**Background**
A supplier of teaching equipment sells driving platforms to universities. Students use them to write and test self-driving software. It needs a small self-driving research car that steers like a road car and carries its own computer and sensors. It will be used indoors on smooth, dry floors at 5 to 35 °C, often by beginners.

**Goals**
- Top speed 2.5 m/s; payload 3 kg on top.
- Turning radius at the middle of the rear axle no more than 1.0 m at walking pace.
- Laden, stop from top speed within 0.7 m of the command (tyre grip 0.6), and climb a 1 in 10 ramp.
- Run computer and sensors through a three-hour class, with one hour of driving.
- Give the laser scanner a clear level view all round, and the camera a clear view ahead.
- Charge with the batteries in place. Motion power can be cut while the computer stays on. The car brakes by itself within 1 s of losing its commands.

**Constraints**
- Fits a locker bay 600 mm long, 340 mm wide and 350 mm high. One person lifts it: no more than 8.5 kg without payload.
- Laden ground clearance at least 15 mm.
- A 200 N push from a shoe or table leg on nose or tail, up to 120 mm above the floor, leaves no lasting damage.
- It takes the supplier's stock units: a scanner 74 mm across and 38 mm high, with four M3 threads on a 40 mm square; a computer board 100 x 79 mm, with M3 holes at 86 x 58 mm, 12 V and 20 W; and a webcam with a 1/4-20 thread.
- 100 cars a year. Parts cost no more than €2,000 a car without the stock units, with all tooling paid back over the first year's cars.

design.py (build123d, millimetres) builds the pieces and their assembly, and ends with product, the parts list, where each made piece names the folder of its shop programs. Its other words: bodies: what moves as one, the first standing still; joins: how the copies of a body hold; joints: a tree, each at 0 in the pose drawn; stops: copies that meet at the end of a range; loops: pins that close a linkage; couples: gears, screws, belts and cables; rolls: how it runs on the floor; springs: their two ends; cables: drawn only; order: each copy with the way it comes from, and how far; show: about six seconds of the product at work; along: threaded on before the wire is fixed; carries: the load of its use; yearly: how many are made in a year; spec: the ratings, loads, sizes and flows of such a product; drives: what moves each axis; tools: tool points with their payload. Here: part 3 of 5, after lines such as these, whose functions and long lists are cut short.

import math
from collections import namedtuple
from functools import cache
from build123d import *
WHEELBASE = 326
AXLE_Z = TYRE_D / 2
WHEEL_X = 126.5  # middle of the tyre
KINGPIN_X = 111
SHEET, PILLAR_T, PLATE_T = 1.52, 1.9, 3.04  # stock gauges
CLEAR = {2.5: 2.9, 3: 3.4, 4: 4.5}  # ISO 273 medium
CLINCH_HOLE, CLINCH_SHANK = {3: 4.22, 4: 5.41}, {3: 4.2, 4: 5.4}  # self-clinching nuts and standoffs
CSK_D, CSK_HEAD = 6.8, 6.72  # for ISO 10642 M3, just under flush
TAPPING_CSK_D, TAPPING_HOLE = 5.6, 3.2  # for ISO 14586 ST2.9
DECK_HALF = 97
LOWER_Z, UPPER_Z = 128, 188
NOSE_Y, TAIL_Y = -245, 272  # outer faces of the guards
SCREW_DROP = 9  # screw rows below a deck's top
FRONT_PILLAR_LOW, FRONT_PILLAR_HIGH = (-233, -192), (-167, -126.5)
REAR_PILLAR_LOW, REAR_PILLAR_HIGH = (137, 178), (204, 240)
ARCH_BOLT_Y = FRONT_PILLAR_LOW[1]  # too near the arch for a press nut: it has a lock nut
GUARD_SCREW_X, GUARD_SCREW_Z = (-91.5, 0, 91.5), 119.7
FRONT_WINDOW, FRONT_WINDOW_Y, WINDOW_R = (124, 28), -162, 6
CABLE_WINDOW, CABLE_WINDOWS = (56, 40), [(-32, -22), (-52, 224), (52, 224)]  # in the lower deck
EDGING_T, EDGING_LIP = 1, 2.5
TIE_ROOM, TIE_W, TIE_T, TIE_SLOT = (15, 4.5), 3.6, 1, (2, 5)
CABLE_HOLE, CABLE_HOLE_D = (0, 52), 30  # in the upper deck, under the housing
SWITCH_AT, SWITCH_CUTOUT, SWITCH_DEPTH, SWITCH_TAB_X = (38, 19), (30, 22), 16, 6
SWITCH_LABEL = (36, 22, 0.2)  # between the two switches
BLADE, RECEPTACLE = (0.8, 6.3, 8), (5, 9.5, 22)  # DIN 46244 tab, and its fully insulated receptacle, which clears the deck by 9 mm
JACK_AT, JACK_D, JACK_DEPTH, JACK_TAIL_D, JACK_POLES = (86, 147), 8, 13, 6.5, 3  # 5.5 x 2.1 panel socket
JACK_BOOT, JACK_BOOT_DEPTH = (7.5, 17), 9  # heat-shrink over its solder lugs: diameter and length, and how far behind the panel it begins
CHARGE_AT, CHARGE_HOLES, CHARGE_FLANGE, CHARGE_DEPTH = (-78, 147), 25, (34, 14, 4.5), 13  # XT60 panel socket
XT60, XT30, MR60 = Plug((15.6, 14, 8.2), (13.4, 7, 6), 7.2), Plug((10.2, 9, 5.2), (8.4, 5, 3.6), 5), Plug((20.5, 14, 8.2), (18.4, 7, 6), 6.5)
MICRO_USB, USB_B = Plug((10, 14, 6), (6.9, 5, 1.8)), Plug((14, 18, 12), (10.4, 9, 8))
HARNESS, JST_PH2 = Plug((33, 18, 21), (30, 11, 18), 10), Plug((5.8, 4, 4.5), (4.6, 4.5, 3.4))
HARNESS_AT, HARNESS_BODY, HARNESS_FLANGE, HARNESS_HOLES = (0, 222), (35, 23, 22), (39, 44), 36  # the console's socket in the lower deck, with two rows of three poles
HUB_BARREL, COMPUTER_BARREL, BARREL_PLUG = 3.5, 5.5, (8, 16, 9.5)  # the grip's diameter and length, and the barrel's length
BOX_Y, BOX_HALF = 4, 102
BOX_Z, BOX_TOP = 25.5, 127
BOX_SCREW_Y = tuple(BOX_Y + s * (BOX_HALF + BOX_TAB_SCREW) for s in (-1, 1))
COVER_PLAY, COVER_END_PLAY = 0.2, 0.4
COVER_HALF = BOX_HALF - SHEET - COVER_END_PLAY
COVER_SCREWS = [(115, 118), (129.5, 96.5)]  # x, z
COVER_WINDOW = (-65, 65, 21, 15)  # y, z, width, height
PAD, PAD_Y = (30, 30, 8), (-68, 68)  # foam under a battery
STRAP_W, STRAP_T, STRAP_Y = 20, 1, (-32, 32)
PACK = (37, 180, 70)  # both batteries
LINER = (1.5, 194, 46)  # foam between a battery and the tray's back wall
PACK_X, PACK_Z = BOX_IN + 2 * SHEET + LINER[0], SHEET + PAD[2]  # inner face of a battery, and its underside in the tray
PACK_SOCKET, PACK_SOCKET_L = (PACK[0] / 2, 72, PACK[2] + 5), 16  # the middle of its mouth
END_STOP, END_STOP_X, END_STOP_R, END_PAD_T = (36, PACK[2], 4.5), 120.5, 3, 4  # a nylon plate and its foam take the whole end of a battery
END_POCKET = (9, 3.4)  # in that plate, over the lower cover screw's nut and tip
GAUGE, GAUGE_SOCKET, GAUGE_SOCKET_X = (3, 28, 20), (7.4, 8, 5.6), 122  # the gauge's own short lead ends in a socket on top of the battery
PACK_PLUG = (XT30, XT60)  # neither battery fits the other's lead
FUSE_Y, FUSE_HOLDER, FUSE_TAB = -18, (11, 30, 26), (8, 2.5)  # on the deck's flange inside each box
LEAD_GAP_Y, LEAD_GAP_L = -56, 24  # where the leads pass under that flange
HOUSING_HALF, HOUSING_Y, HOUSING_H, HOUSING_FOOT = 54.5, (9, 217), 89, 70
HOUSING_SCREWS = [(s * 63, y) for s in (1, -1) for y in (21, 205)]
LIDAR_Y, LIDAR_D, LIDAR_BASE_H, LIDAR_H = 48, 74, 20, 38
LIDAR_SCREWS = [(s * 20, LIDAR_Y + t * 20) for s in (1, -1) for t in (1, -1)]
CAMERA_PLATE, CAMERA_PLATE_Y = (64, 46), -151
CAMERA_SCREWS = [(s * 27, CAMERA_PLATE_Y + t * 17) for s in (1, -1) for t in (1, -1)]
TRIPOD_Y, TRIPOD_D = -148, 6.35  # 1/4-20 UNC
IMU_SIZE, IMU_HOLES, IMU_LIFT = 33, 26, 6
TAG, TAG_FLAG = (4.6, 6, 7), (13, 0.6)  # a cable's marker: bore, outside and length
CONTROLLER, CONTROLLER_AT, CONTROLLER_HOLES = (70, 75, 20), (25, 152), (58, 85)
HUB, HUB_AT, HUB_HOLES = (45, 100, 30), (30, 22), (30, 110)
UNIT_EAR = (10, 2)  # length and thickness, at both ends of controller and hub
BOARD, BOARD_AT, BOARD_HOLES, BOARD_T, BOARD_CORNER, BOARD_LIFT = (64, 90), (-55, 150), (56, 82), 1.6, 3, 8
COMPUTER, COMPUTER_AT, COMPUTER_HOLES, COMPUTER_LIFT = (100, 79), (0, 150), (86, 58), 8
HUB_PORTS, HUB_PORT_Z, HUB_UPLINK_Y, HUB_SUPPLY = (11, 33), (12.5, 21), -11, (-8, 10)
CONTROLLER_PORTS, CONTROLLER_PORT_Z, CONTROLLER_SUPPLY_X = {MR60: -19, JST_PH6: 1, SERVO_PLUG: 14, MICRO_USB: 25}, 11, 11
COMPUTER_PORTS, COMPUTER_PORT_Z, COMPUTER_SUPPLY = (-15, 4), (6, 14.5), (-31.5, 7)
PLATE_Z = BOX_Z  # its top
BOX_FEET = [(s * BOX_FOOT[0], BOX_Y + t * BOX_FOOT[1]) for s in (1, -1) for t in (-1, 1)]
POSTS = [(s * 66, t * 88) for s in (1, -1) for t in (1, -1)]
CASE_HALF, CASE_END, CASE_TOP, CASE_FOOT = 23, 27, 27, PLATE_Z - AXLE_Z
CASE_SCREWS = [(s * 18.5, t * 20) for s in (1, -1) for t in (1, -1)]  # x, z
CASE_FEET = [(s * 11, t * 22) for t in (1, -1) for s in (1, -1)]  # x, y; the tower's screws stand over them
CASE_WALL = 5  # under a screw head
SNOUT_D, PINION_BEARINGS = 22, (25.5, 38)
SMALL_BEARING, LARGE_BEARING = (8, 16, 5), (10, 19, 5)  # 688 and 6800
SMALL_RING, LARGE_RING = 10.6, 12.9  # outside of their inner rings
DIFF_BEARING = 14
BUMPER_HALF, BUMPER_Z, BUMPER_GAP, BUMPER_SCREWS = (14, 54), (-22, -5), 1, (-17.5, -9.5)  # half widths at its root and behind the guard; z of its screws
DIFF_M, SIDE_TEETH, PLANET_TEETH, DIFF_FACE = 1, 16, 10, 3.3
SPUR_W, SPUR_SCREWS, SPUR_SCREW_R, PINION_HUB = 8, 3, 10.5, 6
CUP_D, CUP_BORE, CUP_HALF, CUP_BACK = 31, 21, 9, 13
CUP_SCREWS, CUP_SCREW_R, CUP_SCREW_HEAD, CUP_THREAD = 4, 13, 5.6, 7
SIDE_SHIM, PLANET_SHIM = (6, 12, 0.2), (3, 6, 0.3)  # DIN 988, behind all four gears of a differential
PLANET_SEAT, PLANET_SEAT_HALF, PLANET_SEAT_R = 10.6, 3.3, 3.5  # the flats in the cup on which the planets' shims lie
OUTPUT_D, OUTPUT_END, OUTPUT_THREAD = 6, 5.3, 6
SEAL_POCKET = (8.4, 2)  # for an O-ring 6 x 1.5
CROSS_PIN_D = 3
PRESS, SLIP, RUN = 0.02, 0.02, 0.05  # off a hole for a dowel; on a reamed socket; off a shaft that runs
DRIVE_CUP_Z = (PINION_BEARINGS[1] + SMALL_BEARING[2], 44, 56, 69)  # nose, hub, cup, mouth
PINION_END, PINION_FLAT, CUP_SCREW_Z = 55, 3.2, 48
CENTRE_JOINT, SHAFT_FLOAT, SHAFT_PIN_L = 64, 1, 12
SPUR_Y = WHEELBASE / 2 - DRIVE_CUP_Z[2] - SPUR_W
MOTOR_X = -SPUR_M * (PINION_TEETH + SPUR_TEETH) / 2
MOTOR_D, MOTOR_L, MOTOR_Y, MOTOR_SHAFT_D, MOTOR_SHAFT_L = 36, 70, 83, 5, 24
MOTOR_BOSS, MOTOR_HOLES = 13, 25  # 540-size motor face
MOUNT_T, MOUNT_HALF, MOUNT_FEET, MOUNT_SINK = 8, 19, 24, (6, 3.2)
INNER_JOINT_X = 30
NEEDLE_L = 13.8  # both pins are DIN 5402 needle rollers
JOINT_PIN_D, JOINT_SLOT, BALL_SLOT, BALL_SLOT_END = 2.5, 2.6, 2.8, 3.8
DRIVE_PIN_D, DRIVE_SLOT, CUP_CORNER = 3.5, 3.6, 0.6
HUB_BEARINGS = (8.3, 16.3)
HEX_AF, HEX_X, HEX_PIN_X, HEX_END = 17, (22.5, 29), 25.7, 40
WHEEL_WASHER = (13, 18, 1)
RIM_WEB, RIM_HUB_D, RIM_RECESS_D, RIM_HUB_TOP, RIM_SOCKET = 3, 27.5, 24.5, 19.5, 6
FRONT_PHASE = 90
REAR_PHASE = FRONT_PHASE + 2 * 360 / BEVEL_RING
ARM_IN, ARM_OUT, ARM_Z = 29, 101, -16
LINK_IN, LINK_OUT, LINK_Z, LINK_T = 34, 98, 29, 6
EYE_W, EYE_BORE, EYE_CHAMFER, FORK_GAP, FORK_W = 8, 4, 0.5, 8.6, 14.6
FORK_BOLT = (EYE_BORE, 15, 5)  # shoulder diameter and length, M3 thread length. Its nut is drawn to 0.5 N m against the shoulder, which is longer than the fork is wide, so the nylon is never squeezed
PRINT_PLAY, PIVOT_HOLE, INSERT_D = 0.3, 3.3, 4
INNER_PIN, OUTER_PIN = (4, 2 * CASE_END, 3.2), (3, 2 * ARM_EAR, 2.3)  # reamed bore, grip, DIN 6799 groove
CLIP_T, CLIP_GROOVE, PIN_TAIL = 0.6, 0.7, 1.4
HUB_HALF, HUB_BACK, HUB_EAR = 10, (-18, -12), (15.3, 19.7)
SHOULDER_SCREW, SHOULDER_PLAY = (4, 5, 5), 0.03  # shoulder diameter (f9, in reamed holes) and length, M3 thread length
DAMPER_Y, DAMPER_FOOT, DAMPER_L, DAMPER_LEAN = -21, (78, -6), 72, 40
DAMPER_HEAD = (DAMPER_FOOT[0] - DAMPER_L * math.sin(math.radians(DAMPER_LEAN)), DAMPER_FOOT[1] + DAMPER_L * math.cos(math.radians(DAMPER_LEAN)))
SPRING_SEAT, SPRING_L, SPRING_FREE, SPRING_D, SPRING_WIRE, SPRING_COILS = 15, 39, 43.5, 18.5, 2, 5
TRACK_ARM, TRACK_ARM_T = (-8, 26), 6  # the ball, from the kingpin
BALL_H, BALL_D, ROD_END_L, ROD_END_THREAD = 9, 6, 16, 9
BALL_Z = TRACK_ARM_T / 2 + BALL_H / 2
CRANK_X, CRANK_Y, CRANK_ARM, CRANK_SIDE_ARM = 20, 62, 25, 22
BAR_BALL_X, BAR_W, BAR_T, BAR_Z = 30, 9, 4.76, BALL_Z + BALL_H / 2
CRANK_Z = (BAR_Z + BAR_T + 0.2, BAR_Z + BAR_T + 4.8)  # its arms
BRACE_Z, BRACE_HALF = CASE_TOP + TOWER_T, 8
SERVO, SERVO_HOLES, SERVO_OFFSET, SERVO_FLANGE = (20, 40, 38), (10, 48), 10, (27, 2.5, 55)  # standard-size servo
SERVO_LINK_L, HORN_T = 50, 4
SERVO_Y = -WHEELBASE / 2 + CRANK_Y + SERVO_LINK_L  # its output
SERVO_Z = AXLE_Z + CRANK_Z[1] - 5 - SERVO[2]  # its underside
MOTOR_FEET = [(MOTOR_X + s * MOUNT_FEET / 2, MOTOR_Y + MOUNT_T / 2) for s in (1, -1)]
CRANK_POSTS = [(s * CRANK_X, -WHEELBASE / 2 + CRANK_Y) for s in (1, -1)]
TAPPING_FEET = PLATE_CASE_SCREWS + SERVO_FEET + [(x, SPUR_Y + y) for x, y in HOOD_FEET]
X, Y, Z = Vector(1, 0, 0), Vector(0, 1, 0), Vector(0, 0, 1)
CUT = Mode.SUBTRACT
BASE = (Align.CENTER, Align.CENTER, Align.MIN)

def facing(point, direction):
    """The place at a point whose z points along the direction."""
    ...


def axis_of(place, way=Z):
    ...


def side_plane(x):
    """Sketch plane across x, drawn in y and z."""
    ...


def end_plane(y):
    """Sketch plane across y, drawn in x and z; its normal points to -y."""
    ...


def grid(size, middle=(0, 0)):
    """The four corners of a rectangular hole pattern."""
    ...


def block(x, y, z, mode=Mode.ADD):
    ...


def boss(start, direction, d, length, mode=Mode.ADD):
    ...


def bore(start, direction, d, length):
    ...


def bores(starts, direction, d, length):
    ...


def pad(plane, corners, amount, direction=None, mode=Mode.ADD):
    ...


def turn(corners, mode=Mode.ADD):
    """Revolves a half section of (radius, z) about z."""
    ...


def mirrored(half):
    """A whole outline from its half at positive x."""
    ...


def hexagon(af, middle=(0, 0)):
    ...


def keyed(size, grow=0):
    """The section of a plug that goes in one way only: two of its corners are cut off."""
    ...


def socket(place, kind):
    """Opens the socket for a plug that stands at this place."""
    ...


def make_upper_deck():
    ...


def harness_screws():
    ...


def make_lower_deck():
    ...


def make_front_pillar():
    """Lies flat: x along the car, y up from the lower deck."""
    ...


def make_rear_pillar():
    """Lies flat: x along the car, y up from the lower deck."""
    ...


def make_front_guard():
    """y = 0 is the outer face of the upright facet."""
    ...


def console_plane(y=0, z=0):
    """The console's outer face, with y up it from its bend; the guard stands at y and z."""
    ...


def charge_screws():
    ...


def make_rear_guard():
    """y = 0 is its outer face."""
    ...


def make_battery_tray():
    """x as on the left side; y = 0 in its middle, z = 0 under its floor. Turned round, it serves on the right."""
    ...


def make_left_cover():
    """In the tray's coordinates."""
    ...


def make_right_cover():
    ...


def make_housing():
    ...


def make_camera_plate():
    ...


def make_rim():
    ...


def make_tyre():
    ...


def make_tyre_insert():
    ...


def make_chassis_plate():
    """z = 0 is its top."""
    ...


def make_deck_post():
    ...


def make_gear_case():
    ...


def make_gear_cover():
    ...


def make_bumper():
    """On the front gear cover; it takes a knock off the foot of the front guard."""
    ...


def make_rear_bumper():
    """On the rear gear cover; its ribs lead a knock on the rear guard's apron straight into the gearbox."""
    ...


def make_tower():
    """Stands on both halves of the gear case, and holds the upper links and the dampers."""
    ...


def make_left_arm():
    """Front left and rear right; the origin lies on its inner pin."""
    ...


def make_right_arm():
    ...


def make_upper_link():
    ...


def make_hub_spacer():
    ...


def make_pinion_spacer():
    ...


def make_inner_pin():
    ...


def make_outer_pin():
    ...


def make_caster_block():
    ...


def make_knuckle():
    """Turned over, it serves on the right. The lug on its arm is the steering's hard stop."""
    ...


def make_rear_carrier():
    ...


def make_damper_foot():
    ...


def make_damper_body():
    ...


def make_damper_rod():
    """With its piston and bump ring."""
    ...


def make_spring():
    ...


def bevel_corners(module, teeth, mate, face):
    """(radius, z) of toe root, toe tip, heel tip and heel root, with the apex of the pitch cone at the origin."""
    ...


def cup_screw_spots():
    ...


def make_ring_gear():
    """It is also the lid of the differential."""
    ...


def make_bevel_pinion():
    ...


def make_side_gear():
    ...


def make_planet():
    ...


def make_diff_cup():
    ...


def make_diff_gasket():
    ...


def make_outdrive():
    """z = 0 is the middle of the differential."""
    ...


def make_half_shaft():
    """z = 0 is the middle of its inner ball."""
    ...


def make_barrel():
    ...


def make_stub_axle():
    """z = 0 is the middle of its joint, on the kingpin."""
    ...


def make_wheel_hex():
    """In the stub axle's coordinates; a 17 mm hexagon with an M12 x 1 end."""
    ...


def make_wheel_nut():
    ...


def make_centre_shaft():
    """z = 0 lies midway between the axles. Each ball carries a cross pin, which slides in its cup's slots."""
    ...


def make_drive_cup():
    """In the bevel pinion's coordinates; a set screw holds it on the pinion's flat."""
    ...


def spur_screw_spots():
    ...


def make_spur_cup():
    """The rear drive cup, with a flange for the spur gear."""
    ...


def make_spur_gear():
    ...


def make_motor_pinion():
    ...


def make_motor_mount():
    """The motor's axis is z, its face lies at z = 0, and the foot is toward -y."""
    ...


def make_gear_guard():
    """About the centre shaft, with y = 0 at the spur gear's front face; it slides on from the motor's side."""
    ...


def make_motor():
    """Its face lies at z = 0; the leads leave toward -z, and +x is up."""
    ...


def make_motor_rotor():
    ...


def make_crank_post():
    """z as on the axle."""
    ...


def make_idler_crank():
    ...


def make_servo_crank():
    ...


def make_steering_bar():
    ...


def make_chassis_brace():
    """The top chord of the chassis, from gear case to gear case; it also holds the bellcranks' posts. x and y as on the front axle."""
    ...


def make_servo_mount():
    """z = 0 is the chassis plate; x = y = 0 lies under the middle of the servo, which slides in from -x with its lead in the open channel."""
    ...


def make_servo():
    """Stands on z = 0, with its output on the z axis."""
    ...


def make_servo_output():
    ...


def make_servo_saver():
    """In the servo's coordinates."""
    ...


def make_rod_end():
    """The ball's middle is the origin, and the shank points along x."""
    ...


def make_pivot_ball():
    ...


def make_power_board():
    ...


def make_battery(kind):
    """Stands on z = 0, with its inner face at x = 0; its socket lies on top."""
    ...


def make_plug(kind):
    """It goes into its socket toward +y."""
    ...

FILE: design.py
def make_harness_socket():
    """Its flange lies on z = 0, and its shrouded contacts face up."""
    (w, l, depth), top = HARNESS_BODY, UNIT_EAR[1]
    with BuildPart() as inlet:
        with BuildSketch():
            RectangleRounded(*HARNESS_FLANGE, 4)
            with GridLocations(1, HARNESS_HOLES, 1, 2):
                Circle(CLEAR[3] / 2, mode=CUT)
        extrude(amount=top)
        block((-w / 2, w / 2), (-l / 2, l / 2), (-depth, 0))
        socket(Pos(0, 0, top) * Rot(-90, 0, 0), HARNESS)
    return inlet.part


def make_charge_socket():
    """XT60, behind a panel whose face is z = 0."""
    width, high, thick = CHARGE_FLANGE
    with BuildPart() as inlet:
        with BuildSketch(Plane.XY.offset(-SHEET)):
            RectangleRounded(width, high, 4)
            with GridLocations(CHARGE_HOLES, 1, 2, 1):
                Circle(1.5, mode=CUT)  # M3
        extrude(amount=-thick)
        pad(Plane.XY, keyed(XT60.grip), CHARGE_DEPTH, -Z)
        socket(Rot(-90, 0, 0), XT60)
    return inlet.part


def make_charge_jack():
    """The panel's face is z = 0."""
    r, tail = JACK_D / 2, JACK_TAIL_D / 2
    with BuildPart() as jack:
        turn([(0, -JACK_DEPTH), (tail, -JACK_DEPTH), (tail, -8), (r, -8), (r, 0), (5, 0), (5, 2), (2.8, 2), (2.8, -9), (1.05, -9), (1.05, -2), (0, -2)])
    return jack.part


def make_gauge():
    with BuildPart() as gauge:
        Box(*GAUGE, align=(Align.MIN, Align.CENTER, Align.CENTER))
        with Locations(side_plane(GAUGE[0])):
            with GridLocations(4.5, 1, 4, 1):
                Box(3, 8, 0.6)
    return gauge.part


def make_gauge_socket():
    """The middle of its mouth is the origin."""
    with BuildPart() as inlet:
        Box(*GAUGE_SOCKET, align=(Align.CENTER, Align.MIN, Align.CENTER))
        socket(Pos(), JST_PH2)
    return inlet.part


def make_end_stop():
    """z = 0 lies on the cover's end wall. With a pocket on each side, it serves at both ends."""
    (w, h, thick), (x, z) = END_STOP, COVER_SCREWS[1]
    with BuildPart() as stop:
        with BuildSketch():
            RectangleRounded(w, h, END_STOP_R)
        extrude(amount=thick)
        bores([(s * (x - END_STOP_X), z - BOX_Z - PACK_Z - h / 2, 0) for s in (1, -1)], Z, *END_POCKET)
    return stop.part


def make_end_pad():
    with BuildPart() as foam:
        with BuildSketch():
            RectangleRounded(*END_STOP[:2], END_STOP_R)
        extrude(amount=END_PAD_T)
    return foam.part


def make_foam_pad():
    with BuildPart() as foam:
        Box(*PAD, align=BASE)
    return foam.part


def make_liner():
    """Lies flat."""
    with BuildPart() as foam:
        Box(LINER[2], LINER[1], LINER[0], align=BASE)
    return foam.part


def make_strap():
    """Round a battery and the tray's back wall, in the battery's coordinates."""
    with BuildPart() as strap:
        for grow, mode in ((STRAP_T, Mode.ADD), (0, CUT)):
            left, right, low, high = -SHEET - LINER[0] - grow, PACK[0] + grow, -grow, PACK[2] + grow
            pad(end_plane(STRAP_W / 2), [(left, low), (right, low, 4 + grow), (right, high, 4 + grow), (left, high, 7 + grow)], STRAP_W, mode=mode)
    return strap.part


def unit_ears(size, holes):
    """A flat ear at each end of a box, with the holes for its screws."""
    with BuildSketch() as ears:
        RectangleRounded(size[0], size[1] + 2 * UNIT_EAR[0], 3)
        with Locations(grid(holes)):
            Circle(CLEAR[3] / 2, mode=CUT)
    extrude(ears.sketch, UNIT_EAR[1])


CONTROLLER_SOCKETS = {kind: Pos(x, -CONTROLLER[1] / 2, CONTROLLER_PORT_Z) for kind, x in CONTROLLER_PORTS.items()}
CONTROLLER_SOCKETS[XT60] = Pos(CONTROLLER_SUPPLY_X, CONTROLLER[1] / 2, CONTROLLER_PORT_Z) * Rot(0, 0, 180)
HUB_UPLINK = Pos(HUB[0] / 2, HUB_UPLINK_Y, HUB_PORT_Z[1]) * Rot(0, 0, 90) * Rot(0, -90, 0)


def make_controller():
    """Stands on z = 0; the sockets for motor, servo and USB face -y, and the battery's +y."""
    w, l, h = CONTROLLER
    with BuildPart() as controller:
        block((-w / 2, w / 2), (-l / 2, l / 2), (0, h))
        fillet(controller.edges().filter_by(Axis.Z), 4)
        unit_ears(CONTROLLER, CONTROLLER_HOLES)
        with Locations((0, 0, h)):
            with GridLocations(7, 1, 8, 1):
                Box(3.5, l - 16, 6, mode=CUT)
        for kind, place in CONTROLLER_SOCKETS.items():
            socket(place, kind)
    return controller.part


def make_hub():
    """One upstream socket of type B and four downstream of type A face +x; the supply's faces -y."""
    w, l, h = HUB
    with BuildPart() as hub:
        block((-w / 2, w / 2), (-l / 2, l / 2), (0, h))
        fillet(hub.edges().filter_by(Axis.Y).group_by(Axis.Z)[-1], 3)
        unit_ears(HUB, HUB_HOLES)
        for y in HUB_PORTS:
            for z in HUB_PORT_Z:
                block((w / 2 - 9, w / 2), (y - 6, y + 6), (z - 2.25, z + 2.25), CUT)
        socket(HUB_UPLINK, USB_B)
        bore((HUB_SUPPLY[0], -l / 2, HUB_SUPPLY[1]), Y, HUB_BARREL, BARREL_PLUG[2] + 0.5)
    return hub.part


def make_usb_plug():
    """USB A; it goes into its socket toward -x."""
    with BuildPart() as plug:
        block((0, 18), (-8, 8), (-4, 4))
        fillet(plug.edges().filter_by(Axis.X), 1.5)
        block((-9, 0), (-6, 6), (-2.27, 2.27))  # gripped by the socket's springs
    return plug.part


def make_computer():
    """Carrier board, module, heat sink and fan; the sockets face -y."""
    w, l = COMPUTER
    with BuildPart() as computer:
        with BuildSketch():
            RectangleRounded(w, l, 3)
            with Locations(grid(COMPUTER_HOLES)):
                Circle(1.6, mode=CUT)
        extrude(amount=BOARD_T)
        block((-35, 35), (-12, 33), (BOARD_T, 9))
        block((-29, 29), (-9, 31), (9, 24))
        with Locations((0, 11, 19)):
            with GridLocations(4, 1, 14, 1):
                Box(2.4, 40, 12, mode=CUT)
        block((-19, 19), (-8, 30), (24, 32))
        bore((0, 11, 25), Z, 35, 7)
        boss((0, 11, 25), Z, 16, 6)
        with Locations((0, 11, 28)):
            with PolarLocations(12, 9):
                Box(9, 0.8, 5, rotation=(35, 0, 0))
        for x in COMPUTER_PORTS:
            block((x - 7.5, x + 7.5), (-l / 2, 17 - l / 2), (BOARD_T, 19))
            for z in COMPUTER_PORT_Z:
                block((x - 6, x + 6), (-l / 2, 9 - l / 2), (z - 2.25, z + 2.25), CUT)
        block((17, 33), (-l / 2, 21 - l / 2), (BOARD_T, 15))  # network socket
        block((COMPUTER_SUPPLY[0] - 4.5, COMPUTER_SUPPLY[0] + 4.5), (-l / 2, 14 - l / 2), (BOARD_T, 12))
        bore((COMPUTER_SUPPLY[0], -l / 2, COMPUTER_SUPPLY[1]), Y, COMPUTER_BARREL, BARREL_PLUG[2] + 0.5)
    return computer.part


def make_fuse_holder():
    """The origin lies under its screw; the fuse comes out toward +z."""
    (w, l, h), (start, thick) = FUSE_HOLDER, FUSE_TAB
    with BuildPart() as holder:
        block((-w / 2, w / 2), (start, start + l), (0, h))
        fillet(holder.edges().filter_by(Axis.Z), 2)
        block((-w / 2, w / 2), (-w / 2, start + 2), (0, thick))
        Hole(CLEAR[3] / 2)
    return holder.part


def make_switch():
    """The panel's face is z = 0."""
    w, h = (size - 0.1 for size in SWITCH_CUTOUT)
    with BuildPart() as switch:
        block((-w / 2, w / 2), (-h / 2, h / 2), (-SWITCH_DEPTH, 0))
        block((-w / 2 - 1.5, w / 2 + 1.5), (-h / 2 - 1.5, h / 2 + 1.5), (0, 1.5))
        pad(end_plane(9), [(-11, 1.5), (11, 1.5), (11, 4), (0, 2.2), (-11, 2)], 18)
        for s in (1, -1):
            pad(end_plane(3), [(s * w / 2, -SHEET), (s * (w / 2 + 0.5), -SHEET), (s * w / 2, -7)], 6)
        with Locations([(s * SWITCH_TAB_X, 0, -SWITCH_DEPTH - BLADE[2]) for s in (1, -1)]):
            Box(*BLADE, align=BASE)
    return switch.part


def make_switch_label():
    """Its back lies on z = 0."""
    with BuildPart() as label:
        with BuildSketch():
            RectangleRounded(*SWITCH_LABEL[:2], 1.5)
        extrude(amount=SWITCH_LABEL[2])
    return label.part


def make_receptacle():
    """Its mouth lies at z = 0, and its lead leaves toward -z."""
    under = (Align.CENTER, Align.CENTER, Align.MAX)
    with BuildPart() as receptacle:
        Box(*RECEPTACLE, align=under)
        fillet(receptacle.edges().filter_by(Axis.Z), 1.5)
        Box(BLADE[0] - 0.04, BLADE[1], BLADE[2] + 0.5, align=under, mode=CUT)  # its spring grips the tab
    return receptacle.part


def make_grommet():
    r = CABLE_HOLE_D / 2
    with BuildPart() as grommet:
        turn([(r - 2, 1.2, 0.8), (r + 0.7, 1.2), (r + 0.7, 0), (r, 0), (r, -SHEET), (r + 0.7, -SHEET), (r + 0.7, -SHEET - 1.2), (r - 2, -SHEET - 1.2, 0.8)])
    return grommet.part


def make_window_edging():
    """z = 0 is the deck's top."""
    w, l = CABLE_WINDOW
    with BuildPart() as edging:
        for grow, low, high, mode in ((EDGING_LIP, -SHEET - EDGING_T, -SHEET, Mode.ADD), (0, -SHEET, 0, Mode.ADD), (EDGING_LIP, 0, EDGING_T, Mode.ADD), (-EDGING_T, -SHEET - EDGING_T, EDGING_T, CUT)):
            with BuildSketch(Plane.XY.offset(low)):
                RectangleRounded(w + 2 * grow, l + 2 * grow, WINDOW_R + grow)
            extrude(amount=high - low, mode=mode)
    return edging.part

def make_flange_edging():
    """The origin lies on the flange's outer lower edge."""
    with BuildPart() as edging:
        pad(end_plane(LEAD_GAP_L / 2), [(EDGING_T, -EDGING_T, 0.8), (EDGING_T, EDGING_LIP), (0, EDGING_LIP), (0, 0), (-SHEET, 0), (-SHEET, EDGING_LIP),
                                        (-SHEET - EDGING_T, EDGING_LIP), (-SHEET - EDGING_T, -EDGING_T, 0.8)], LEAD_GAP_L)
    return edging.part


def make_cable_tie(room=TIE_ROOM):
    """Through two slots and round the leads, which lie on z = 0."""
    half, high = room[0] / 2, room[1]
    with BuildPart() as tie:
        for grow, mode in ((TIE_T, Mode.ADD), (0, CUT)):
            pad(end_plane(TIE_W / 2), mirrored([(half + grow, -SHEET - grow), (half + grow, high + grow, 1.5 + grow)]), TIE_W, mode=mode)
        block((-2, 2), (-2.5, 2.5), (high, high + 4))
    return tie.part


def make_cable_tag():
    """Round a lead that runs along z; its flag points along x."""
    inside, outside, length = TAG
    with BuildPart() as tag:
        boss((0, 0, -length / 2), Z, outside, length)
        block((0, outside / 2 + TAG_FLAG[0]), (-TAG_FLAG[1] / 2, TAG_FLAG[1] / 2), (-length / 2, length / 2))
        Hole(inside / 2)
    return tag.part


# Standard parts. A screw's origin is the middle of the face that bears on the work.

def hex_socket(top, af, depth):
    pad(Plane.XY.offset(top), hexagon(af), depth, -Z, CUT)


def shank(d, length):
    return [(0, -length), (0.38 * d, -length), (d / 2, 0.12 * d - length)]


@cache
def button_screw(d, length):
    """ISO 7380."""
    r, h = 0.95 * d, 0.55 * d
    with BuildPart() as screw:
        with BuildSketch(Plane.XZ):
            with BuildLine():
                dome = RadiusArc((r, 0.15 * h), (0.4 * d, h), -1.1 * d)
                Polyline(dome @ 1, (0, h), *shank(d, length), (d / 2, 0), (r, 0), dome @ 0)
            make_face()
        revolve(axis=Axis.Z)
        hex_socket(h, {2.5: 1.5, 3: 2, 4: 2.5}[d], 0.6 * h)
    return screw.part


@cache
def cap_screw(length):
    """ISO 4762 M3."""
    with BuildPart() as screw:
        turn([*shank(3, length), (1.5, 0), (2.75, 0), (2.75, 2.7), (2.5, 3), (0, 3)])
        hex_socket(3, 2.5, 1.6)
    return screw.part


@cache
def flat_screw(d, length, head):
    """Countersunk; z = 0 is the top of its head."""
    with BuildPart() as screw:
        turn([*shank(d, length), (d / 2, (d - head) / 2), (head / 2, 0), (0, 0)])
        hex_socket(0, 2 if d > 2.5 else 1.5, 1.1)
    return screw.part


@cache
def tapping_screw(length):
    """Pan head, ST2.9."""
    with BuildPart() as screw:
        turn([(0, -length), (0.3, -length), (1.45, 2.3 - length), (1.45, 0), (2.75, 0), (2.75, 1.4), (1.8, 2.4), (0, 2.4)])
        for size in ((3, 0.7), (0.7, 3)):
            block((-size[0] / 2, size[0] / 2), (-size[1] / 2, size[1] / 2), (1.1, 2.4), CUT)
    return screw.part


def shoulder_screw(size):
    d, (_, length, thread) = size[0] - SHOULDER_PLAY, size
    with BuildPart() as screw:
        turn([*shank(3, length + thread), (1.5, -length), (d / 2, -length), (d / 2, 0), (3.5, 0), (3.5, 2.6), (3.2, 3), (0, 3)])
        hex_socket(3, 2, 1.6)
    return screw.part


def tripod_screw():
    with BuildPart() as screw:
        turn([*shank(TRIPOD_D, 7), (TRIPOD_D / 2, 0), (5.5, 0), (5.5, 1), (3, 3.3), (0, 3.3)])
        hex_socket(3.3, 3.97, 2)
    return screw.part


def set_screw(d, length):
    """ISO 4026."""
    with BuildPart() as screw:
        turn([*shank(d, length), (d / 2, 0), (0, 0)])
        hex_socket(0, d / 2, d / 2)
    return screw.part


def lock_nut(d):
    """ISO 10511."""
    af, flats, high = {3: (5.5, 2.4, 4), 4: (7, 3.2, 5)}[d]
    with BuildPart() as nut:
        pad(Plane.XY, hexagon(af), flats)
        turn([(0, flats), (0.47 * af, flats), (0.4 * af, high), (0, high)])
        Hole(d / 2)
    return nut.part


def jam_nut(d):
    """ISO 4035."""
    af, high = {3: (5.5, 1.5), 8: (13, 4)}[d]
    with BuildPart() as nut:
        pad(Plane.XY, hexagon(af), high)
        Hole(d / 2)
    return nut.part


@cache
def clinch_nut(d):
    r, h = {3: (3.15, 1.5), 4: (3.95, 2)}[d]
    with BuildPart() as nut:
        turn([(d / 2, -0.9), (CLINCH_SHANK[d] / 2, -0.9), (CLINCH_SHANK[d] / 2, 0), (r, 0), (r, h), (d / 2, h)])
    return nut.part


@cache
def sleeve(inside, outside, start, end):
    with BuildPart() as ring:
        boss((0, 0, start), Z, outside, end - start)
        Hole(inside / 2)
    return ring.part


@cache
def dowel(d, length, start=0):
    with BuildPart() as pin:
        turn([(0, start), (0.4 * d, start), (d / 2, start + 0.1 * d), (d / 2, start + length - 0.1 * d), (0.4 * d, start + length), (0, start + length)])
    return pin.part


@cache
def e_clip(groove, outside):
    with BuildPart() as clip:
        boss((0, 0, 0), Z, outside, CLIP_T)
        Hole(groove / 2)
        block((0, outside), (-0.42 * groove, 0.42 * groove), (0, CLIP_T), CUT)
    return clip.part


def o_ring():
    with BuildPart() as ring:
        Torus((OUTPUT_D + 1.5) / 2, 0.75)
    return ring.part


# Where the copies stand

class Corner:
    """One wheel's corner, with x outward, y toward the middle of the car and z up, all from the middle of its axle."""

    def __init__(self, number, name, axle, side, phase):
        self.number, self.name, self.axle, self.side, self.phase = number, name, axle, side, phase
        self.front = name.startswith("front")
        self.out, self.inward = self.way(1, 0, 0), self.way(0, 1, 0)

    def at(self, x, y, z):
        return (self.axle * Pos(self.side * x, y, z)).position

    def way(self, x, y, z):
        return self.at(x, y, z) - self.at(0, 0, 0)

    def place(self, x, y, z):
        return self.axle * Pos(self.side * x, y, z) * Rot(0, 0, 0 if self.side > 0 else 180)

    def spin(self, x):
        """On the axle's axis, with z outward and x along the cross pins."""
        return self.axle * Rot(self.phase, 0, 0) * Location(Plane(origin=(self.side * x, 0, 0), x_dir=Z, z_dir=self.side * X))

    def damper(self, z=0):
        return self.place(DAMPER_FOOT[0], DAMPER_Y, DAMPER_FOOT[1]) * Rot(0, -DAMPER_LEAN, 0) * Pos(0, 0, z)

    def copy(self, piece):
        return f"{piece}-{self.number}"

    def pair(self, piece):
        return [f"{piece}-{2 * self.number - 1}", f"{piece}-{2 * self.number}"]

    def shared(self, piece, count=1):
        """The copies of a piece that belong to this corner's axle."""
        return copies(piece, count, 1 if self.front else count + 1)

    def body(self, part):
        return f"{self.name} {part}"


def copies(piece, count, first=1):
    return [f"{piece}-{k}" for k in range(first, first + count)]


# The rear axle is the front one turned round.
FRONT, REAR = Pos(0, -WHEELBASE / 2, AXLE_Z), Pos(0, WHEELBASE / 2, AXLE_Z) * Rot(0, 0, 180)
CORNERS = [Corner(1, "front left", FRONT, 1, FRONT_PHASE), Corner(2, "front right", FRONT, -1, FRONT_PHASE), Corner(3, "rear right", REAR, 1, REAR_PHASE), Corner(4, "rear left", REAR, -1, REAR_PHASE)]
STEERED, FIXED, CUP_SIDES, RING_SIDES = CORNERS[:2], CORNERS[2:], CORNERS[::2], CORNERS[1::2]
LEFT = CORNERS[0]
ALONG_PINION = Location(Plane(origin=(0, 0, 0), x_dir=Z, z_dir=Y))
CENTRE_SHAFT, PINIONS = Pos(0, 0, AXLE_Z) * ALONG_PINION, [FRONT * ALONG_PINION, REAR * ALONG_PINION]
SPUR = PINIONS[1] * Pos(0, 0, DRIVE_CUP_Z[2])
PLANETS = [c.spin(0) * Rot(0, angle, 0) for c in CUP_SIDES for angle in (90, -90)]
MOTOR = Pos(MOTOR_X, MOTOR_Y, AXLE_Z) * ALONG_PINION
MOTOR_PINION = MOTOR * Pos(0, 0, SPUR_Y - 1 - MOTOR_Y)
SERVO_PLACE = Pos(CRANK_X, SERVO_Y, SERVO_Z)
LIDAR = Pos(0, LIDAR_Y, UPPER_Z + HOUSING_H)
ACROSS = Rot(0, 90, 0)  # lays a pin along x
BAR_Y = CRANK_Y - CRANK_ARM
BOXES = [Pos(0, BOX_Y, BOX_Z) * Rot(0, 0, angle) for angle in (0, 180)]
PACK_OUT = PACK_X + PACK[0]
FUSES = [box * Pos(DECK_HALF, FUSE_Y, LOWER_Z - SCREW_DROP - BOX_Z) * ACROSS for box in BOXES]
PACK_PLUGS = [box * Pos(PACK_X, 0, PACK_Z) * Pos(PACK_SOCKET) for box in BOXES]
END_STOPS = [box * Pos(END_STOP_X, 0, PACK_Z + PACK[2] / 2) * Rot(0, 0, angle) * Pos(0, COVER_HALF - SHEET, 0) * Rot(90, 0, 0) for box in BOXES for angle in (0, 180)]
PACK_TOP = BOX_Z + PACK_Z + PACK[2]
GAUGE_PLUG = Pos(GAUGE_SOCKET_X, COVER_WINDOW[0], PACK_TOP + GAUGE_SOCKET[2] / 2) * Rot(0, 0, -90)
CONSOLE = Location(console_plane(TAIL_Y, LOWER_Z))
SWITCHES = {side: CONSOLE * Pos(-side * SWITCH_AT[0], SWITCH_AT[1]) for side in (1, -1)}  # each on its battery's side: 1 for the computer, -1 for the drive
RECEPTACLES = {(side, s): switch * Pos(-side * s * SWITCH_TAB_X, 0, -SWITCH_DEPTH) for side, switch in SWITCHES.items() for s in (-1, 1)}  # s: 1 for the outer tab
JACK, CHARGE_SOCKET = (Location(Plane(origin=(x, TAIL_Y, z), x_dir=-X, z_dir=Y)) for x, z in (JACK_AT, CHARGE_AT))
HARNESS_PLUG = Pos(*HARNESS_AT, LOWER_Z + UNIT_EAR[1]) * Rot(-90, 0, 0)
BOARD_TOP, COMPUTER_Z = LOWER_Z - SHEET + BOARD_LIFT + BOARD_T, UPPER_Z - SHEET + COMPUTER_LIFT

# Each ball-ended link: the middles of its two balls.
LINKS = [(c.at(BAR_BALL_X, BAR_Y, BALL_Z), c.at(KINGPIN_X + TRACK_ARM[0], TRACK_ARM[1], BALL_Z)) for c in STEERED]
LINKS += [tuple(LEFT.at(CRANK_X + CRANK_SIDE_ARM, CRANK_Y + y, CRANK_Z[1] + BALL_H / 2) for y in (SERVO_LINK_L, 0))]
ROD_ENDS = [Location(Plane(origin=a, x_dir=b - a, z_dir=Z)) for ends in LINKS for a, b in (ends, ends[::-1])]
BALL_BODIES = ["steering bar", "front left knuckle", "steering bar", "front right knuckle", "servo horn", "servo crank"]
TIE_ROD_L, SERVO_ROD_L = 56, 32

# Each bolt with its lock nut: its job, the body that carries it, where its head bears, the way the head faces, and the grip.
# The forks have shoulder bolts; a hub carrier is turned round for the other side, and its bolt with it.
FORKS = [(c.body(job), c.body(body) if body else "frame", c.at(x, y - s * FORK_W / 2, z), -s * c.inward, FORK_BOLT[1]) for c in CORNERS for job, body, x, y, z, s in (
    ("link inside", None, LINK_IN, 0, LINK_Z, 1), ("link outside", "carrier", LINK_OUT, 0, LINK_Z, c.side),
    ("damper head", None, DAMPER_HEAD[0], DAMPER_Y, DAMPER_HEAD[1], 1), ("damper foot", "arm", DAMPER_FOOT[0], DAMPER_Y, DAMPER_FOOT[1], 1))]
BALL_BOLTS = [(f"ball {k + 1}", body, end.position + Z * (BALL_H / 2 + over), Z, BALL_H + over + under) for k, (body, end, (over, under)) in enumerate(
    zip(BALL_BODIES, ROD_ENDS, [(BAR_T, 0), (0, TRACK_ARM_T)] * 2 + [(0, HORN_T), (0, CRANK_Z[1] - CRANK_Z[0])]))]
PIVOTS, BOLTS = FORKS + BALL_BOLTS, copies("Fork bolt", len(FORKS)) + copies("Pivot bolt", len(BALL_BOLTS))

# Each screw into a press nut: where its head bears, the way the head faces, the grip, and the sheet that has the nut.
HIGH_SCREWS = [(Vector(s * (DECK_HALF + PILLAR_T), y, UPPER_Z - SCREW_DROP), s * X, PILLAR_T + SHEET, "Upper deck-1") for s in (1, -1) for y in FRONT_PILLAR_HIGH + REAR_PILLAR_HIGH]
LOW_SCREWS = [(Vector(s * (DECK_HALF + PILLAR_T), y, LOWER_Z - SCREW_DROP), s * X, PILLAR_T + SHEET, "Lower deck-1") for s in (1, -1) for y in FRONT_PILLAR_LOW + REAR_PILLAR_LOW if y != ARCH_BOLT_Y]
TRAY_SCREWS = [(Vector(s * (DECK_HALF + SHEET), y, LOWER_Z - SCREW_DROP), s * X, 2 * SHEET, "Lower deck-1") for s in (1, -1) for y in BOX_SCREW_Y]
LID_SCREWS = [(Vector(s * x, BOX_Y + t * BOX_HALF, z), t * Y, 2 * SHEET + COVER_END_PLAY, cover) for s, cover in ((1, "Left cover-1"), (-1, "Right cover-1")) for t in (-1, 1) for x, z in COVER_SCREWS]
GUARD_SCREWS = [(Vector(x, y, GUARD_SCREW_Z), way, 2 * SHEET, "Lower deck-1") for y, way in ((NOSE_Y, -Y), (TAIL_Y, Y)) for x in GUARD_SCREW_X]
FOOT_SCREWS = [(Vector(x, y, UPPER_Z + SHEET), Z, 2 * SHEET, "Upper deck-1") for x, y in HOUSING_SCREWS]
PLATE_SCREWS = [(Vector(x, y, UPPER_Z + PILLAR_T), Z, PILLAR_T + SHEET, "Upper deck-1") for x, y in CAMERA_SCREWS]
FUSE_SCREWS = [((fuse * Pos(0, 0, FUSE_TAB[1])).position, axis_of(fuse), FUSE_TAB[1] + SHEET, "Lower deck-1") for fuse in FUSES]
FLOOR_SCREWS = [(Vector(x, y, PLATE_Z - PLATE_T), -Z, PLATE_T + SHEET, f"Battery tray-{1 if x > 0 else 2}") for x, y in BOX_FEET]
EAR_SCREWS = [(Vector(x, y, LOWER_Z + UNIT_EAR[1]), Z, UNIT_EAR[1] + SHEET, "Lower deck-1") for x, y in grid(CONTROLLER_HOLES, CONTROLLER_AT) + grid(HUB_HOLES, HUB_AT) + harness_screws()]
M4_SCREWS, M3_SCREWS = HIGH_SCREWS + LOW_SCREWS + TRAY_SCREWS + LID_SCREWS, GUARD_SCREWS + FOOT_SCREWS + PLATE_SCREWS + FUSE_SCREWS + FLOOR_SCREWS + EAR_SCREWS
ARCH_BOLTS = [(Vector(s * (DECK_HALF + PILLAR_T), ARCH_BOLT_Y, LOWER_Z - SCREW_DROP), s * X, PILLAR_T + SHEET, None) for s in (1, -1)]

# Boards on press-in standoffs: the deck's top, the holes and the standoffs' length.
STANDOFFS = {"Board": (LOWER_Z, grid(BOARD_HOLES, BOARD_AT), BOARD_LIFT), "Computer": (UPPER_Z, grid(COMPUTER_HOLES, COMPUTER_AT), COMPUTER_LIFT), "Sensor": (UPPER_Z, grid((IMU_HOLES, IMU_HOLES)), IMU_LIFT)}
UNIT_SCREWS = [(x, y, UPPER_Z + HOUSING_H - SHEET) for x, y in LIDAR_SCREWS]

# Where the plugs stand
CONTROLLER_PLACE, HUB_PLACE, IMU_PLACE = Pos(*CONTROLLER_AT, LOWER_Z), Pos(*HUB_AT, LOWER_Z), Pos(0, 0, UPPER_Z - SHEET + IMU_LIFT)
CONTROLLER_PLUGS = {kind: CONTROLLER_PLACE * place for kind, place in CONTROLLER_SOCKETS.items()}
HUB_SOCKET = HUB_PLACE * Pos(HUB[0] / 2, HUB_PORTS[0], HUB_PORT_Z[1])
COMPUTER_SOCKETS = [Pos(COMPUTER_AT[0] + x, COMPUTER_AT[1] - COMPUTER[1] / 2, COMPUTER_Z + z) * Rot(0, 0, -90) for x in COMPUTER_PORTS for z in COMPUTER_PORT_Z]
HUB_INLET = HUB_PLACE * Pos(HUB_SUPPLY[0], -HUB[1] / 2, HUB_SUPPLY[1])
COMPUTER_INLET = Pos(COMPUTER_AT[0] + COMPUTER_SUPPLY[0], COMPUTER_AT[1] - COMPUTER[1] / 2, COMPUTER_Z + COMPUTER_SUPPLY[1])

# Each cable tag: where it sits, the way of its lead there, and the way of its flag.
TAGS = [Location(Plane(origin=at, z_dir=way, x_dir=Vector(way).cross(flag).cross(Vector(way)))) for at, way, flag in (
    ((79, -26, 142), (3, 4, -0.4), Z - X), ((90, 12, 141), (0, 1, 0.2), -Z - X), ((86.5, 15.5, 155), (5, 5, 6), Z - X),
    ((21, 37, 222), (-7, 7, 2), -Z), ((-34, 18, 224), (-1, 0.1, 0.3), -Z))]


def each(piece, places):
    return [place * piece for place in places]


def heads(screws):
    return [facing(point, way) for point, way, *_ in screws]


def trapped(point, way):
    """A nut's place, with two of its corners along x."""
    return Location(Plane(origin=point, x_dir=X, z_dir=way))


def nuts(screws):
    return [facing(point - way * grip, -way) for point, way, grip, _ in screws]


def standoffs(name):
    deck, holes, length = STANDOFFS[name]
    return each(sleeve(3, CLINCH_SHANK[3], 0, length), [Pos(x, y, deck - SHEET) for x, y in holes])


def clips(pin, x):
    return each(e_clip(pin[2], {3.2: 7, 2.3: 6}[pin[2]]), [Location(Plane(origin=c.at(x, s * (pin[1] / 2 + 0.1), ARM_Z), x_dir=-Z, z_dir=c.way(0, s, 0))) for c in CORNERS for s in (-1, 1)])


SMALL_SEATS = [c.spin(KINGPIN_X + x) for c in CORNERS for x in HUB_BEARINGS] + [pinion * Pos(0, 0, y) for pinion in PINIONS for y in PINION_BEARINGS]
PILLARS = [Pos(x, 0, LOWER_Z) * Location(Plane.YZ) for x in (DECK_HALF, -DECK_HALF - PILLAR_T)]
TREADS = [Pos(c.at(WHEEL_X, 0, 0)) * ACROSS for c in CORNERS]

if __name__ == "__main__":
    assembly = Compound(children=[
        Pos(0, 0, PLATE_Z) * make_chassis_plate(),  # Chassis plate-1
        *each(make_deck_post(), [Pos(x, y, PLATE_Z) for x, y in POSTS]),  # Deck post
        Pos(0, 0, LOWER_Z) * make_lower_deck(),  # Lower deck-1
        Pos(0, 0, UPPER_Z) * make_upper_deck(),  # Upper deck-1
        *each(make_front_pillar(), PILLARS),  # Front pillar
        *each(make_rear_pillar(), PILLARS),  # Rear pillar
        Pos(0, NOSE_Y, LOWER_Z) * make_front_guard(),  # Front guard-1
        Pos(0, TAIL_Y, LOWER_Z) * make_rear_guard(),  # Rear guard-1
        *each(make_battery_tray(), BOXES),  # Battery tray
        BOXES[0] * make_left_cover(),  # Left cover-1
        BOXES[0] * make_right_cover(),  # Right cover-1
        Pos(0, 0, UPPER_Z) * make_housing(),  # Housing-1
        Pos(0, CAMERA_PLATE_Y, UPPER_Z) * make_camera_plate(),  # Camera plate-1
        *each(button_screw(4, 6), heads(M4_SCREWS)),  # Body screw M4
        *each(clinch_nut(4), nuts(M4_SCREWS)),  # Press nut M4
        *each(button_screw(3, 6), heads(M3_SCREWS)),  # Body screw M3
        *each(clinch_nut(3), nuts(M3_SCREWS)),  # Press nut M3
        *each(button_screw(4, 10), heads(ARCH_BOLTS)),  # Arch bolt
        *each(lock_nut(4), nuts(ARCH_BOLTS)),  # Arch nut

        *each(make_gear_case(), [FRONT, REAR]),  # Gear case
        *each(make_gear_cover(), [FRONT, REAR]),  # Gear cover
        FRONT * make_bumper(),  # Bumper-1
        REAR * make_rear_bumper(),  # Rear bumper-1
        *each(tapping_screw(13), [facing(c.at(0, -CASE_END - CASE_WALL, z), -c.inward) for c in CUP_SIDES for z in BUMPER_SCREWS]),  # Bumper screw
        *each(make_tower(), [FRONT, REAR]),  # Tower
        *each(make_bevel_pinion(), PINIONS),  # Bevel pinion
        *each(make_pinion_spacer(), [pinion * Pos(0, 0, PINION_BEARINGS[0] + SMALL_BEARING[2]) for pinion in PINIONS]),  # Pinion spacer
        *each(make_ring_gear(), [c.spin(0) for c in RING_SIDES]),  # Ring gear
        *each(make_diff_cup(), [c.spin(0) for c in CUP_SIDES]),  # Differential cup
        *each(make_diff_gasket(), [c.spin(CUP_HALF) for c in RING_SIDES]),  # Differential gasket
        *each(flat_screw(2.5, 10, CUP_SCREW_HEAD), [c.spin(CUP_BACK) * Pos(x, y) for c in RING_SIDES for x, y in cup_screw_spots()]),  # Ring gear screw
        *each(dowel(CROSS_PIN_D, 30), [c.spin(0) * ACROSS * Pos(0, 0, -15) for c in CUP_SIDES]),  # Planet pin
        *each(make_planet(), PLANETS),  # Planet
        *each(sleeve(PLANET_SHIM[0] + RUN, PLANET_SHIM[1], -PLANET_SHIM[2], 0), [planet * Pos(0, 0, PLANET_SEAT) for planet in PLANETS]),  # Planet shim
        *each(sleeve(*SIDE_SHIM[:2], -SIDE_SHIM[2], 0), [c.spin(CUP_HALF) for c in CORNERS]),  # Side shim
        *each(make_side_gear(), [c.spin(0) for c in CORNERS]),  # Side gear
        *each(button_screw(2.5, 6), [c.spin(bevel_corners(DIFF_M, SIDE_TEETH, PLANET_TEETH, DIFF_FACE)[0][1]) * Rot(180, 0, 0) for c in CORNERS]),  # Side gear screw
        *each(o_ring(), [c.spin(CUP_HALF + SEAL_POCKET[1] / 2) for c in CORNERS]),  # O-ring
        *each(make_outdrive(), [c.spin(0) for c in CORNERS]),  # Outdrive
        *each(sleeve(LARGE_BEARING[0], LARGE_RING, 0, LARGE_BEARING[2]), [c.spin(DIFF_BEARING) for c in CORNERS]),  # Bearing 6800 inner
        *each(sleeve(LARGE_RING + 0.1, LARGE_BEARING[1], 0, LARGE_BEARING[2]), [c.spin(DIFF_BEARING) for c in CORNERS]),  # Bearing 6800 outer
        *each(sleeve(SMALL_BEARING[0], SMALL_RING, 0, SMALL_BEARING[2]), SMALL_SEATS),  # Bearing 688 inner
        *each(sleeve(SMALL_RING + 0.1, SMALL_BEARING[1], 0, SMALL_BEARING[2]), SMALL_SEATS),  # Bearing 688 outer
        *each(tapping_screw(13), [facing(c.at(x, -CASE_WALL, z), -c.inward) for c in CUP_SIDES for x, z in CASE_SCREWS]),  # Case screw
        *each(tapping_screw(13), [Pos(c.at(x, y, BRACE_Z)) for c in CUP_SIDES for x, y in CASE_FEET[2:]]),  # Tower screw
        *each(tapping_screw(16), [Pos(c.at(x, y, BRACE_Z + PLATE_T)) for c in CUP_SIDES for x, y in CASE_FEET[:2]]),  # Brace screw
        *each(flat_screw(2.9, 13, 5.5), [facing((x, y, PLATE_Z - PLATE_T + (TAPPING_CSK_D - 5.5) / 2), -Z) for x, y in TAPPING_FEET]),  # Foot screw
        *each(flat_screw(3, 10, CSK_HEAD), [facing((x, y, PLATE_Z - PLATE_T + (CSK_D - CSK_HEAD) / 2), -Z) for x, y in POSTS + CRANK_POSTS]),  # Plate screw
        *each(button_screw(3, 10), [facing((x, y, PLATE_Z - PLATE_T), -Z) for x, y in MOTOR_FEET]),  # Mount screw
        *each(button_screw(3, 8), [Pos(x, y, LOWER_Z) for x, y in POSTS] + [Pos(x, y, AXLE_Z + BRACE_Z + PLATE_T) for x, y in CRANK_POSTS]),  # Post screw

        CENTRE_SHAFT * make_centre_shaft(),  # Centre shaft-1
        *each(dowel(CROSS_PIN_D, SHAFT_PIN_L), [pinion * Pos(-SHAFT_PIN_L / 2, 0, CENTRE_JOINT) * ACROSS for pinion in PINIONS]),  # Shaft pin
        PINIONS[0] * make_drive_cup(),  # Drive cup-1
        PINIONS[1] * make_spur_cup(),  # Spur cup-1
        *each(set_screw(4, 5), [pinion * Pos(PINION_FLAT + 5, 0, CUP_SCREW_Z) * ACROSS for pinion in PINIONS]),  # Cup screw
        SPUR * make_spur_gear(),  # Spur gear-1
        *each(button_screw(3, 12), [SPUR * Pos(x, y, SPUR_W) for x, y in spur_screw_spots()]),  # Spur screw
        MOTOR * Rot(0, 0, -90) * make_motor_mount(),  # Motor mount-1
        MOTOR * make_motor(),  # Motor-1
        MOTOR * make_motor_rotor(),  # Motor rotor-1
        MOTOR_PINION * make_motor_pinion(),  # Motor pinion-1
        MOTOR_PINION * Pos(MOTOR_SHAFT_D / 2 + 3.5, 0, -PINION_HUB / 2) * ACROSS * set_screw(3, 4),  # Pinion screw-1
        *each(cap_screw(10), [MOTOR * Pos(s * MOTOR_HOLES / 2, 0, MOUNT_T - MOUNT_SINK[1]) for s in (1, -1)]),  # Motor screw
        Pos(0, SPUR_Y, AXLE_Z) * make_gear_guard(),  # Gear guard-1

        *each(make_left_arm(), [c.place(ARM_IN, 0, ARM_Z) for c in CUP_SIDES]),  # Left arm
        *each(make_right_arm(), [c.axle * Pos(-ARM_IN, 0, ARM_Z) for c in RING_SIDES]),  # Right arm
        *each(make_upper_link(), [c.place(LINK_IN, 0, LINK_Z) for c in CORNERS]),  # Upper link
        *each(make_caster_block(), [c.place(KINGPIN_X, 0, 0) for c in STEERED]),  # Caster block
        *each(make_rear_carrier(), [c.place(KINGPIN_X, 0, 0) for c in FIXED]),  # Rear carrier
        *each(make_knuckle(), [Pos(c.at(KINGPIN_X, 0, 0)) * Rot(0, 90 - 90 * c.side, 0) for c in STEERED]),  # Knuckle
        *each(sleeve(3, INSERT_D, -6, 0), [facing(c.at(KINGPIN_X, 0, s * (HUB_EAR[0] - PRINT_PLAY)), s * Z) for c in STEERED for s in (1, -1)]),  # Kingpin insert
        *each(shoulder_screw(SHOULDER_SCREW), [facing(c.at(KINGPIN_X, 0, s * (HUB_EAR[0] - PRINT_PLAY + SHOULDER_SCREW[1])), s * Z) for c in STEERED for s in (1, -1)]
              + [Pos(c.at(CRANK_X, BAR_Y, BAR_Z + BAR_T + SHOULDER_SCREW[1])) for c in STEERED]),  # Shoulder screw
        *each(make_inner_pin(), [facing(c.at(ARM_IN, 0, ARM_Z), Y) for c in CORNERS]),  # Inner pin
        *each(make_outer_pin(), [facing(c.at(ARM_OUT, 0, ARM_Z), Y) for c in CORNERS]),  # Outer pin
        *clips(INNER_PIN, ARM_IN),  # Inner clip
        *clips(OUTER_PIN, ARM_OUT),  # Outer clip
        *each(shoulder_screw(FORK_BOLT), [facing(point, way) for _, _, point, way, _ in FORKS]),  # Fork bolt
        *each(cap_screw(20), [facing(point, way) for _, _, point, way, _ in BALL_BOLTS]),  # Pivot bolt
        *each(lock_nut(3), [trapped(point - way * grip, -way) for _, _, point, way, grip in PIVOTS]),  # Lock nut
        *each(make_damper_body(), [c.damper() for c in CORNERS]),  # Damper body
        *each(make_damper_rod(), [c.damper() for c in CORNERS]),  # Damper rod
        *each(make_damper_foot(), [c.damper() for c in CORNERS]),  # Damper foot
        *each(make_spring(), [c.damper(SPRING_SEAT) for c in CORNERS]),  # Spring

        *each(make_half_shaft(), [c.spin(INNER_JOINT_X) for c in CORNERS]),  # Half shaft
        *each(make_barrel(), [c.spin(KINGPIN_X) * Rot(90, 0, 0) for c in CORNERS]),  # Joint barrel
        *each(dowel(DRIVE_PIN_D, NEEDLE_L, -NEEDLE_L / 2), [c.spin(INNER_JOINT_X) * ACROSS for c in CORNERS]),  # Drive pin
        *each(dowel(JOINT_PIN_D, NEEDLE_L, -NEEDLE_L / 2), [c.spin(KINGPIN_X) * ACROSS for c in CORNERS]),  # Joint pin
        *each(make_stub_axle(), [c.spin(KINGPIN_X) for c in CORNERS]),  # Stub axle
        *each(make_hub_spacer(), [c.spin(KINGPIN_X + HUB_BEARINGS[0] + SMALL_BEARING[2]) for c in CORNERS]),  # Hub spacer
        *each(make_wheel_hex(), [c.spin(KINGPIN_X) for c in CORNERS]),  # Wheel hexagon
        *each(dowel(JOINT_PIN_D, 16), [c.spin(KINGPIN_X + HEX_PIN_X) * ACROSS * Pos(0, 0, -8) for c in CORNERS]),  # Hexagon pin
        *each(make_rim(), [c.spin(WHEEL_X) * Rot(0, 0, 30) for c in CORNERS]),  # Rim
        *each(make_tyre(), TREADS),  # Tyre
        *each(make_tyre_insert(), TREADS),  # Tyre insert
        *each(sleeve(*WHEEL_WASHER[:2], 0, WHEEL_WASHER[2]), [c.spin(KINGPIN_X + HEX_X[1] + RIM_WEB) for c in CORNERS]),  # Wheel washer
        *each(make_wheel_nut(), [c.spin(KINGPIN_X + HEX_X[1] + RIM_WEB + WHEEL_WASHER[2]) for c in CORNERS]),  # Wheel nut

        *each(make_crank_post(), [Pos(x, y, AXLE_Z) for x, y in CRANK_POSTS]),  # Crank post

        Pos(*CRANK_POSTS[0], AXLE_Z) * make_servo_crank(),  # Servo crank-1
        Pos(*CRANK_POSTS[1], AXLE_Z) * make_idler_crank(),  # Idler crank-1
        FRONT * Pos(0, BAR_Y, BAR_Z) * make_steering_bar(),  # Steering bar-1
        FRONT * Pos(0, 0, BRACE_Z) * make_chassis_brace(),  # Chassis brace-1
        Pos(CRANK_X, SERVO_Y + SERVO_OFFSET, PLATE_Z) * make_servo_mount(),  # Servo mount-1
        SERVO_PLACE * make_servo(),  # Servo-1
        SERVO_PLACE * make_servo_output(),  # Servo output-1
        SERVO_PLACE * make_servo_saver(),  # Servo saver-1
        SERVO_PLACE * Pos(0, 0, SERVO[2] + 11.5 - HORN_T) * button_screw(3, 8),  # Saver screw-1
        *each(tapping_screw(13), [SERVO_PLACE * Pos(x, y, sum(SERVO_FLANGE[:2])) for x, y in grid(SERVO_HOLES, (0, SERVO_OFFSET))]),  # Servo screw
        *each(make_rod_end(), ROD_ENDS),  # Rod end
        *each(make_pivot_ball(), ROD_ENDS),  # Pivot ball
        *each(jam_nut(3), [end * Pos(ROD_END_L, 0, 0) * ACROSS for end in ROD_ENDS]),  # Jam nut
        *each(dowel(3, TIE_ROD_L, -TIE_ROD_L), [facing((a + b) / 2, b - a) * Pos(0, 0, TIE_ROD_L / 2) for a, b in LINKS[:2]]),  # Tie rod
        *each(dowel(3, SERVO_ROD_L, -SERVO_ROD_L), [facing((a + b) / 2, b - a) * Pos(0, 0, SERVO_ROD_L / 2) for a, b in LINKS[2:]]),  # Servo rod

        BOXES[0] * Pos(PACK_X, 0, PACK_Z) * make_battery(PACK_PLUG[0]),  # Computer battery-1
        BOXES[1] * Pos(PACK_X, 0, PACK_Z) * make_battery(PACK_PLUG[1]),  # Drive battery-1
        PACK_PLUGS[0] * make_plug(XT30),  # Small battery plug-1
        *each(make_plug(XT60), [PACK_PLUGS[1], CONTROLLER_PLUGS[XT60]]),  # Battery plug
        Pos(PACK_OUT, *COVER_WINDOW[:2]) * make_gauge(),  # Charge gauge-1
        GAUGE_PLUG * make_gauge_socket(),  # Gauge socket-1
        GAUGE_PLUG * make_plug(JST_PH2),  # Gauge plug-1
        *each(make_foam_pad(), [box * Pos(PACK_X + PACK[0] / 2, y, SHEET) for box in BOXES for y in PAD_Y]),  # Foam pad
        *each(make_end_stop(), END_STOPS),  # End stop
        *each(make_end_pad(), [stop * Pos(0, 0, END_STOP[2]) for stop in END_STOPS]),  # End pad
        *each(make_liner(), [box * Pos(PACK_X - LINER[0], 0, PACK_Z + LINER[2] / 2) * ACROSS for box in BOXES]),  # Liner
        *each(make_strap(), [box * Pos(PACK_X, y, PACK_Z) for box in BOXES for y in STRAP_Y]),  # Strap
        CONTROLLER_PLACE * make_controller(),  # Motor controller-1
        HUB_PLACE * make_hub(),  # USB hub-1
        Pos(*BOARD_AT, BOARD_TOP - BOARD_T) * make_power_board(),  # Power board-1
        FUSES[0] * make_fuse_holder(),  # Computer fuse-1
        FUSES[1] * make_fuse_holder(),  # Drive fuse-1
        SWITCHES[1] * make_switch(),  # Switch-1
        SWITCHES[-1] * make_switch(),  # Drive switch-1
        CONSOLE * Pos(0, SWITCH_AT[1]) * make_switch_label(),  # Switch label-1
        *each(make_receptacle(), RECEPTACLES.values()),  # Blade receptacle
        CHARGE_SOCKET * make_charge_socket(),  # Charge socket-1
        *each(button_screw(3, 6), [facing((x, TAIL_Y, z), Y) for x, z in charge_screws()]),  # Socket screw
        JACK * make_charge_jack(),  # Charge jack-1
        JACK * Pos(0, 0, -SHEET) * Rot(180, 0, 0) * jam_nut(JACK_D),  # Jack nut-1
        JACK * Pos(0, 0, -JACK_BOOT_DEPTH) * sleeve(JACK_TAIL_D - 0.1, JACK_BOOT[0], -JACK_BOOT[1], 0),  # Jack boot-1
        Pos(*HARNESS_AT, LOWER_Z) * make_harness_socket(),  # Harness socket-1
        HARNESS_PLUG * make_plug(HARNESS),  # Harness plug-1
        Pos(*COMPUTER_AT, COMPUTER_Z) * make_computer(),  # Computer-1
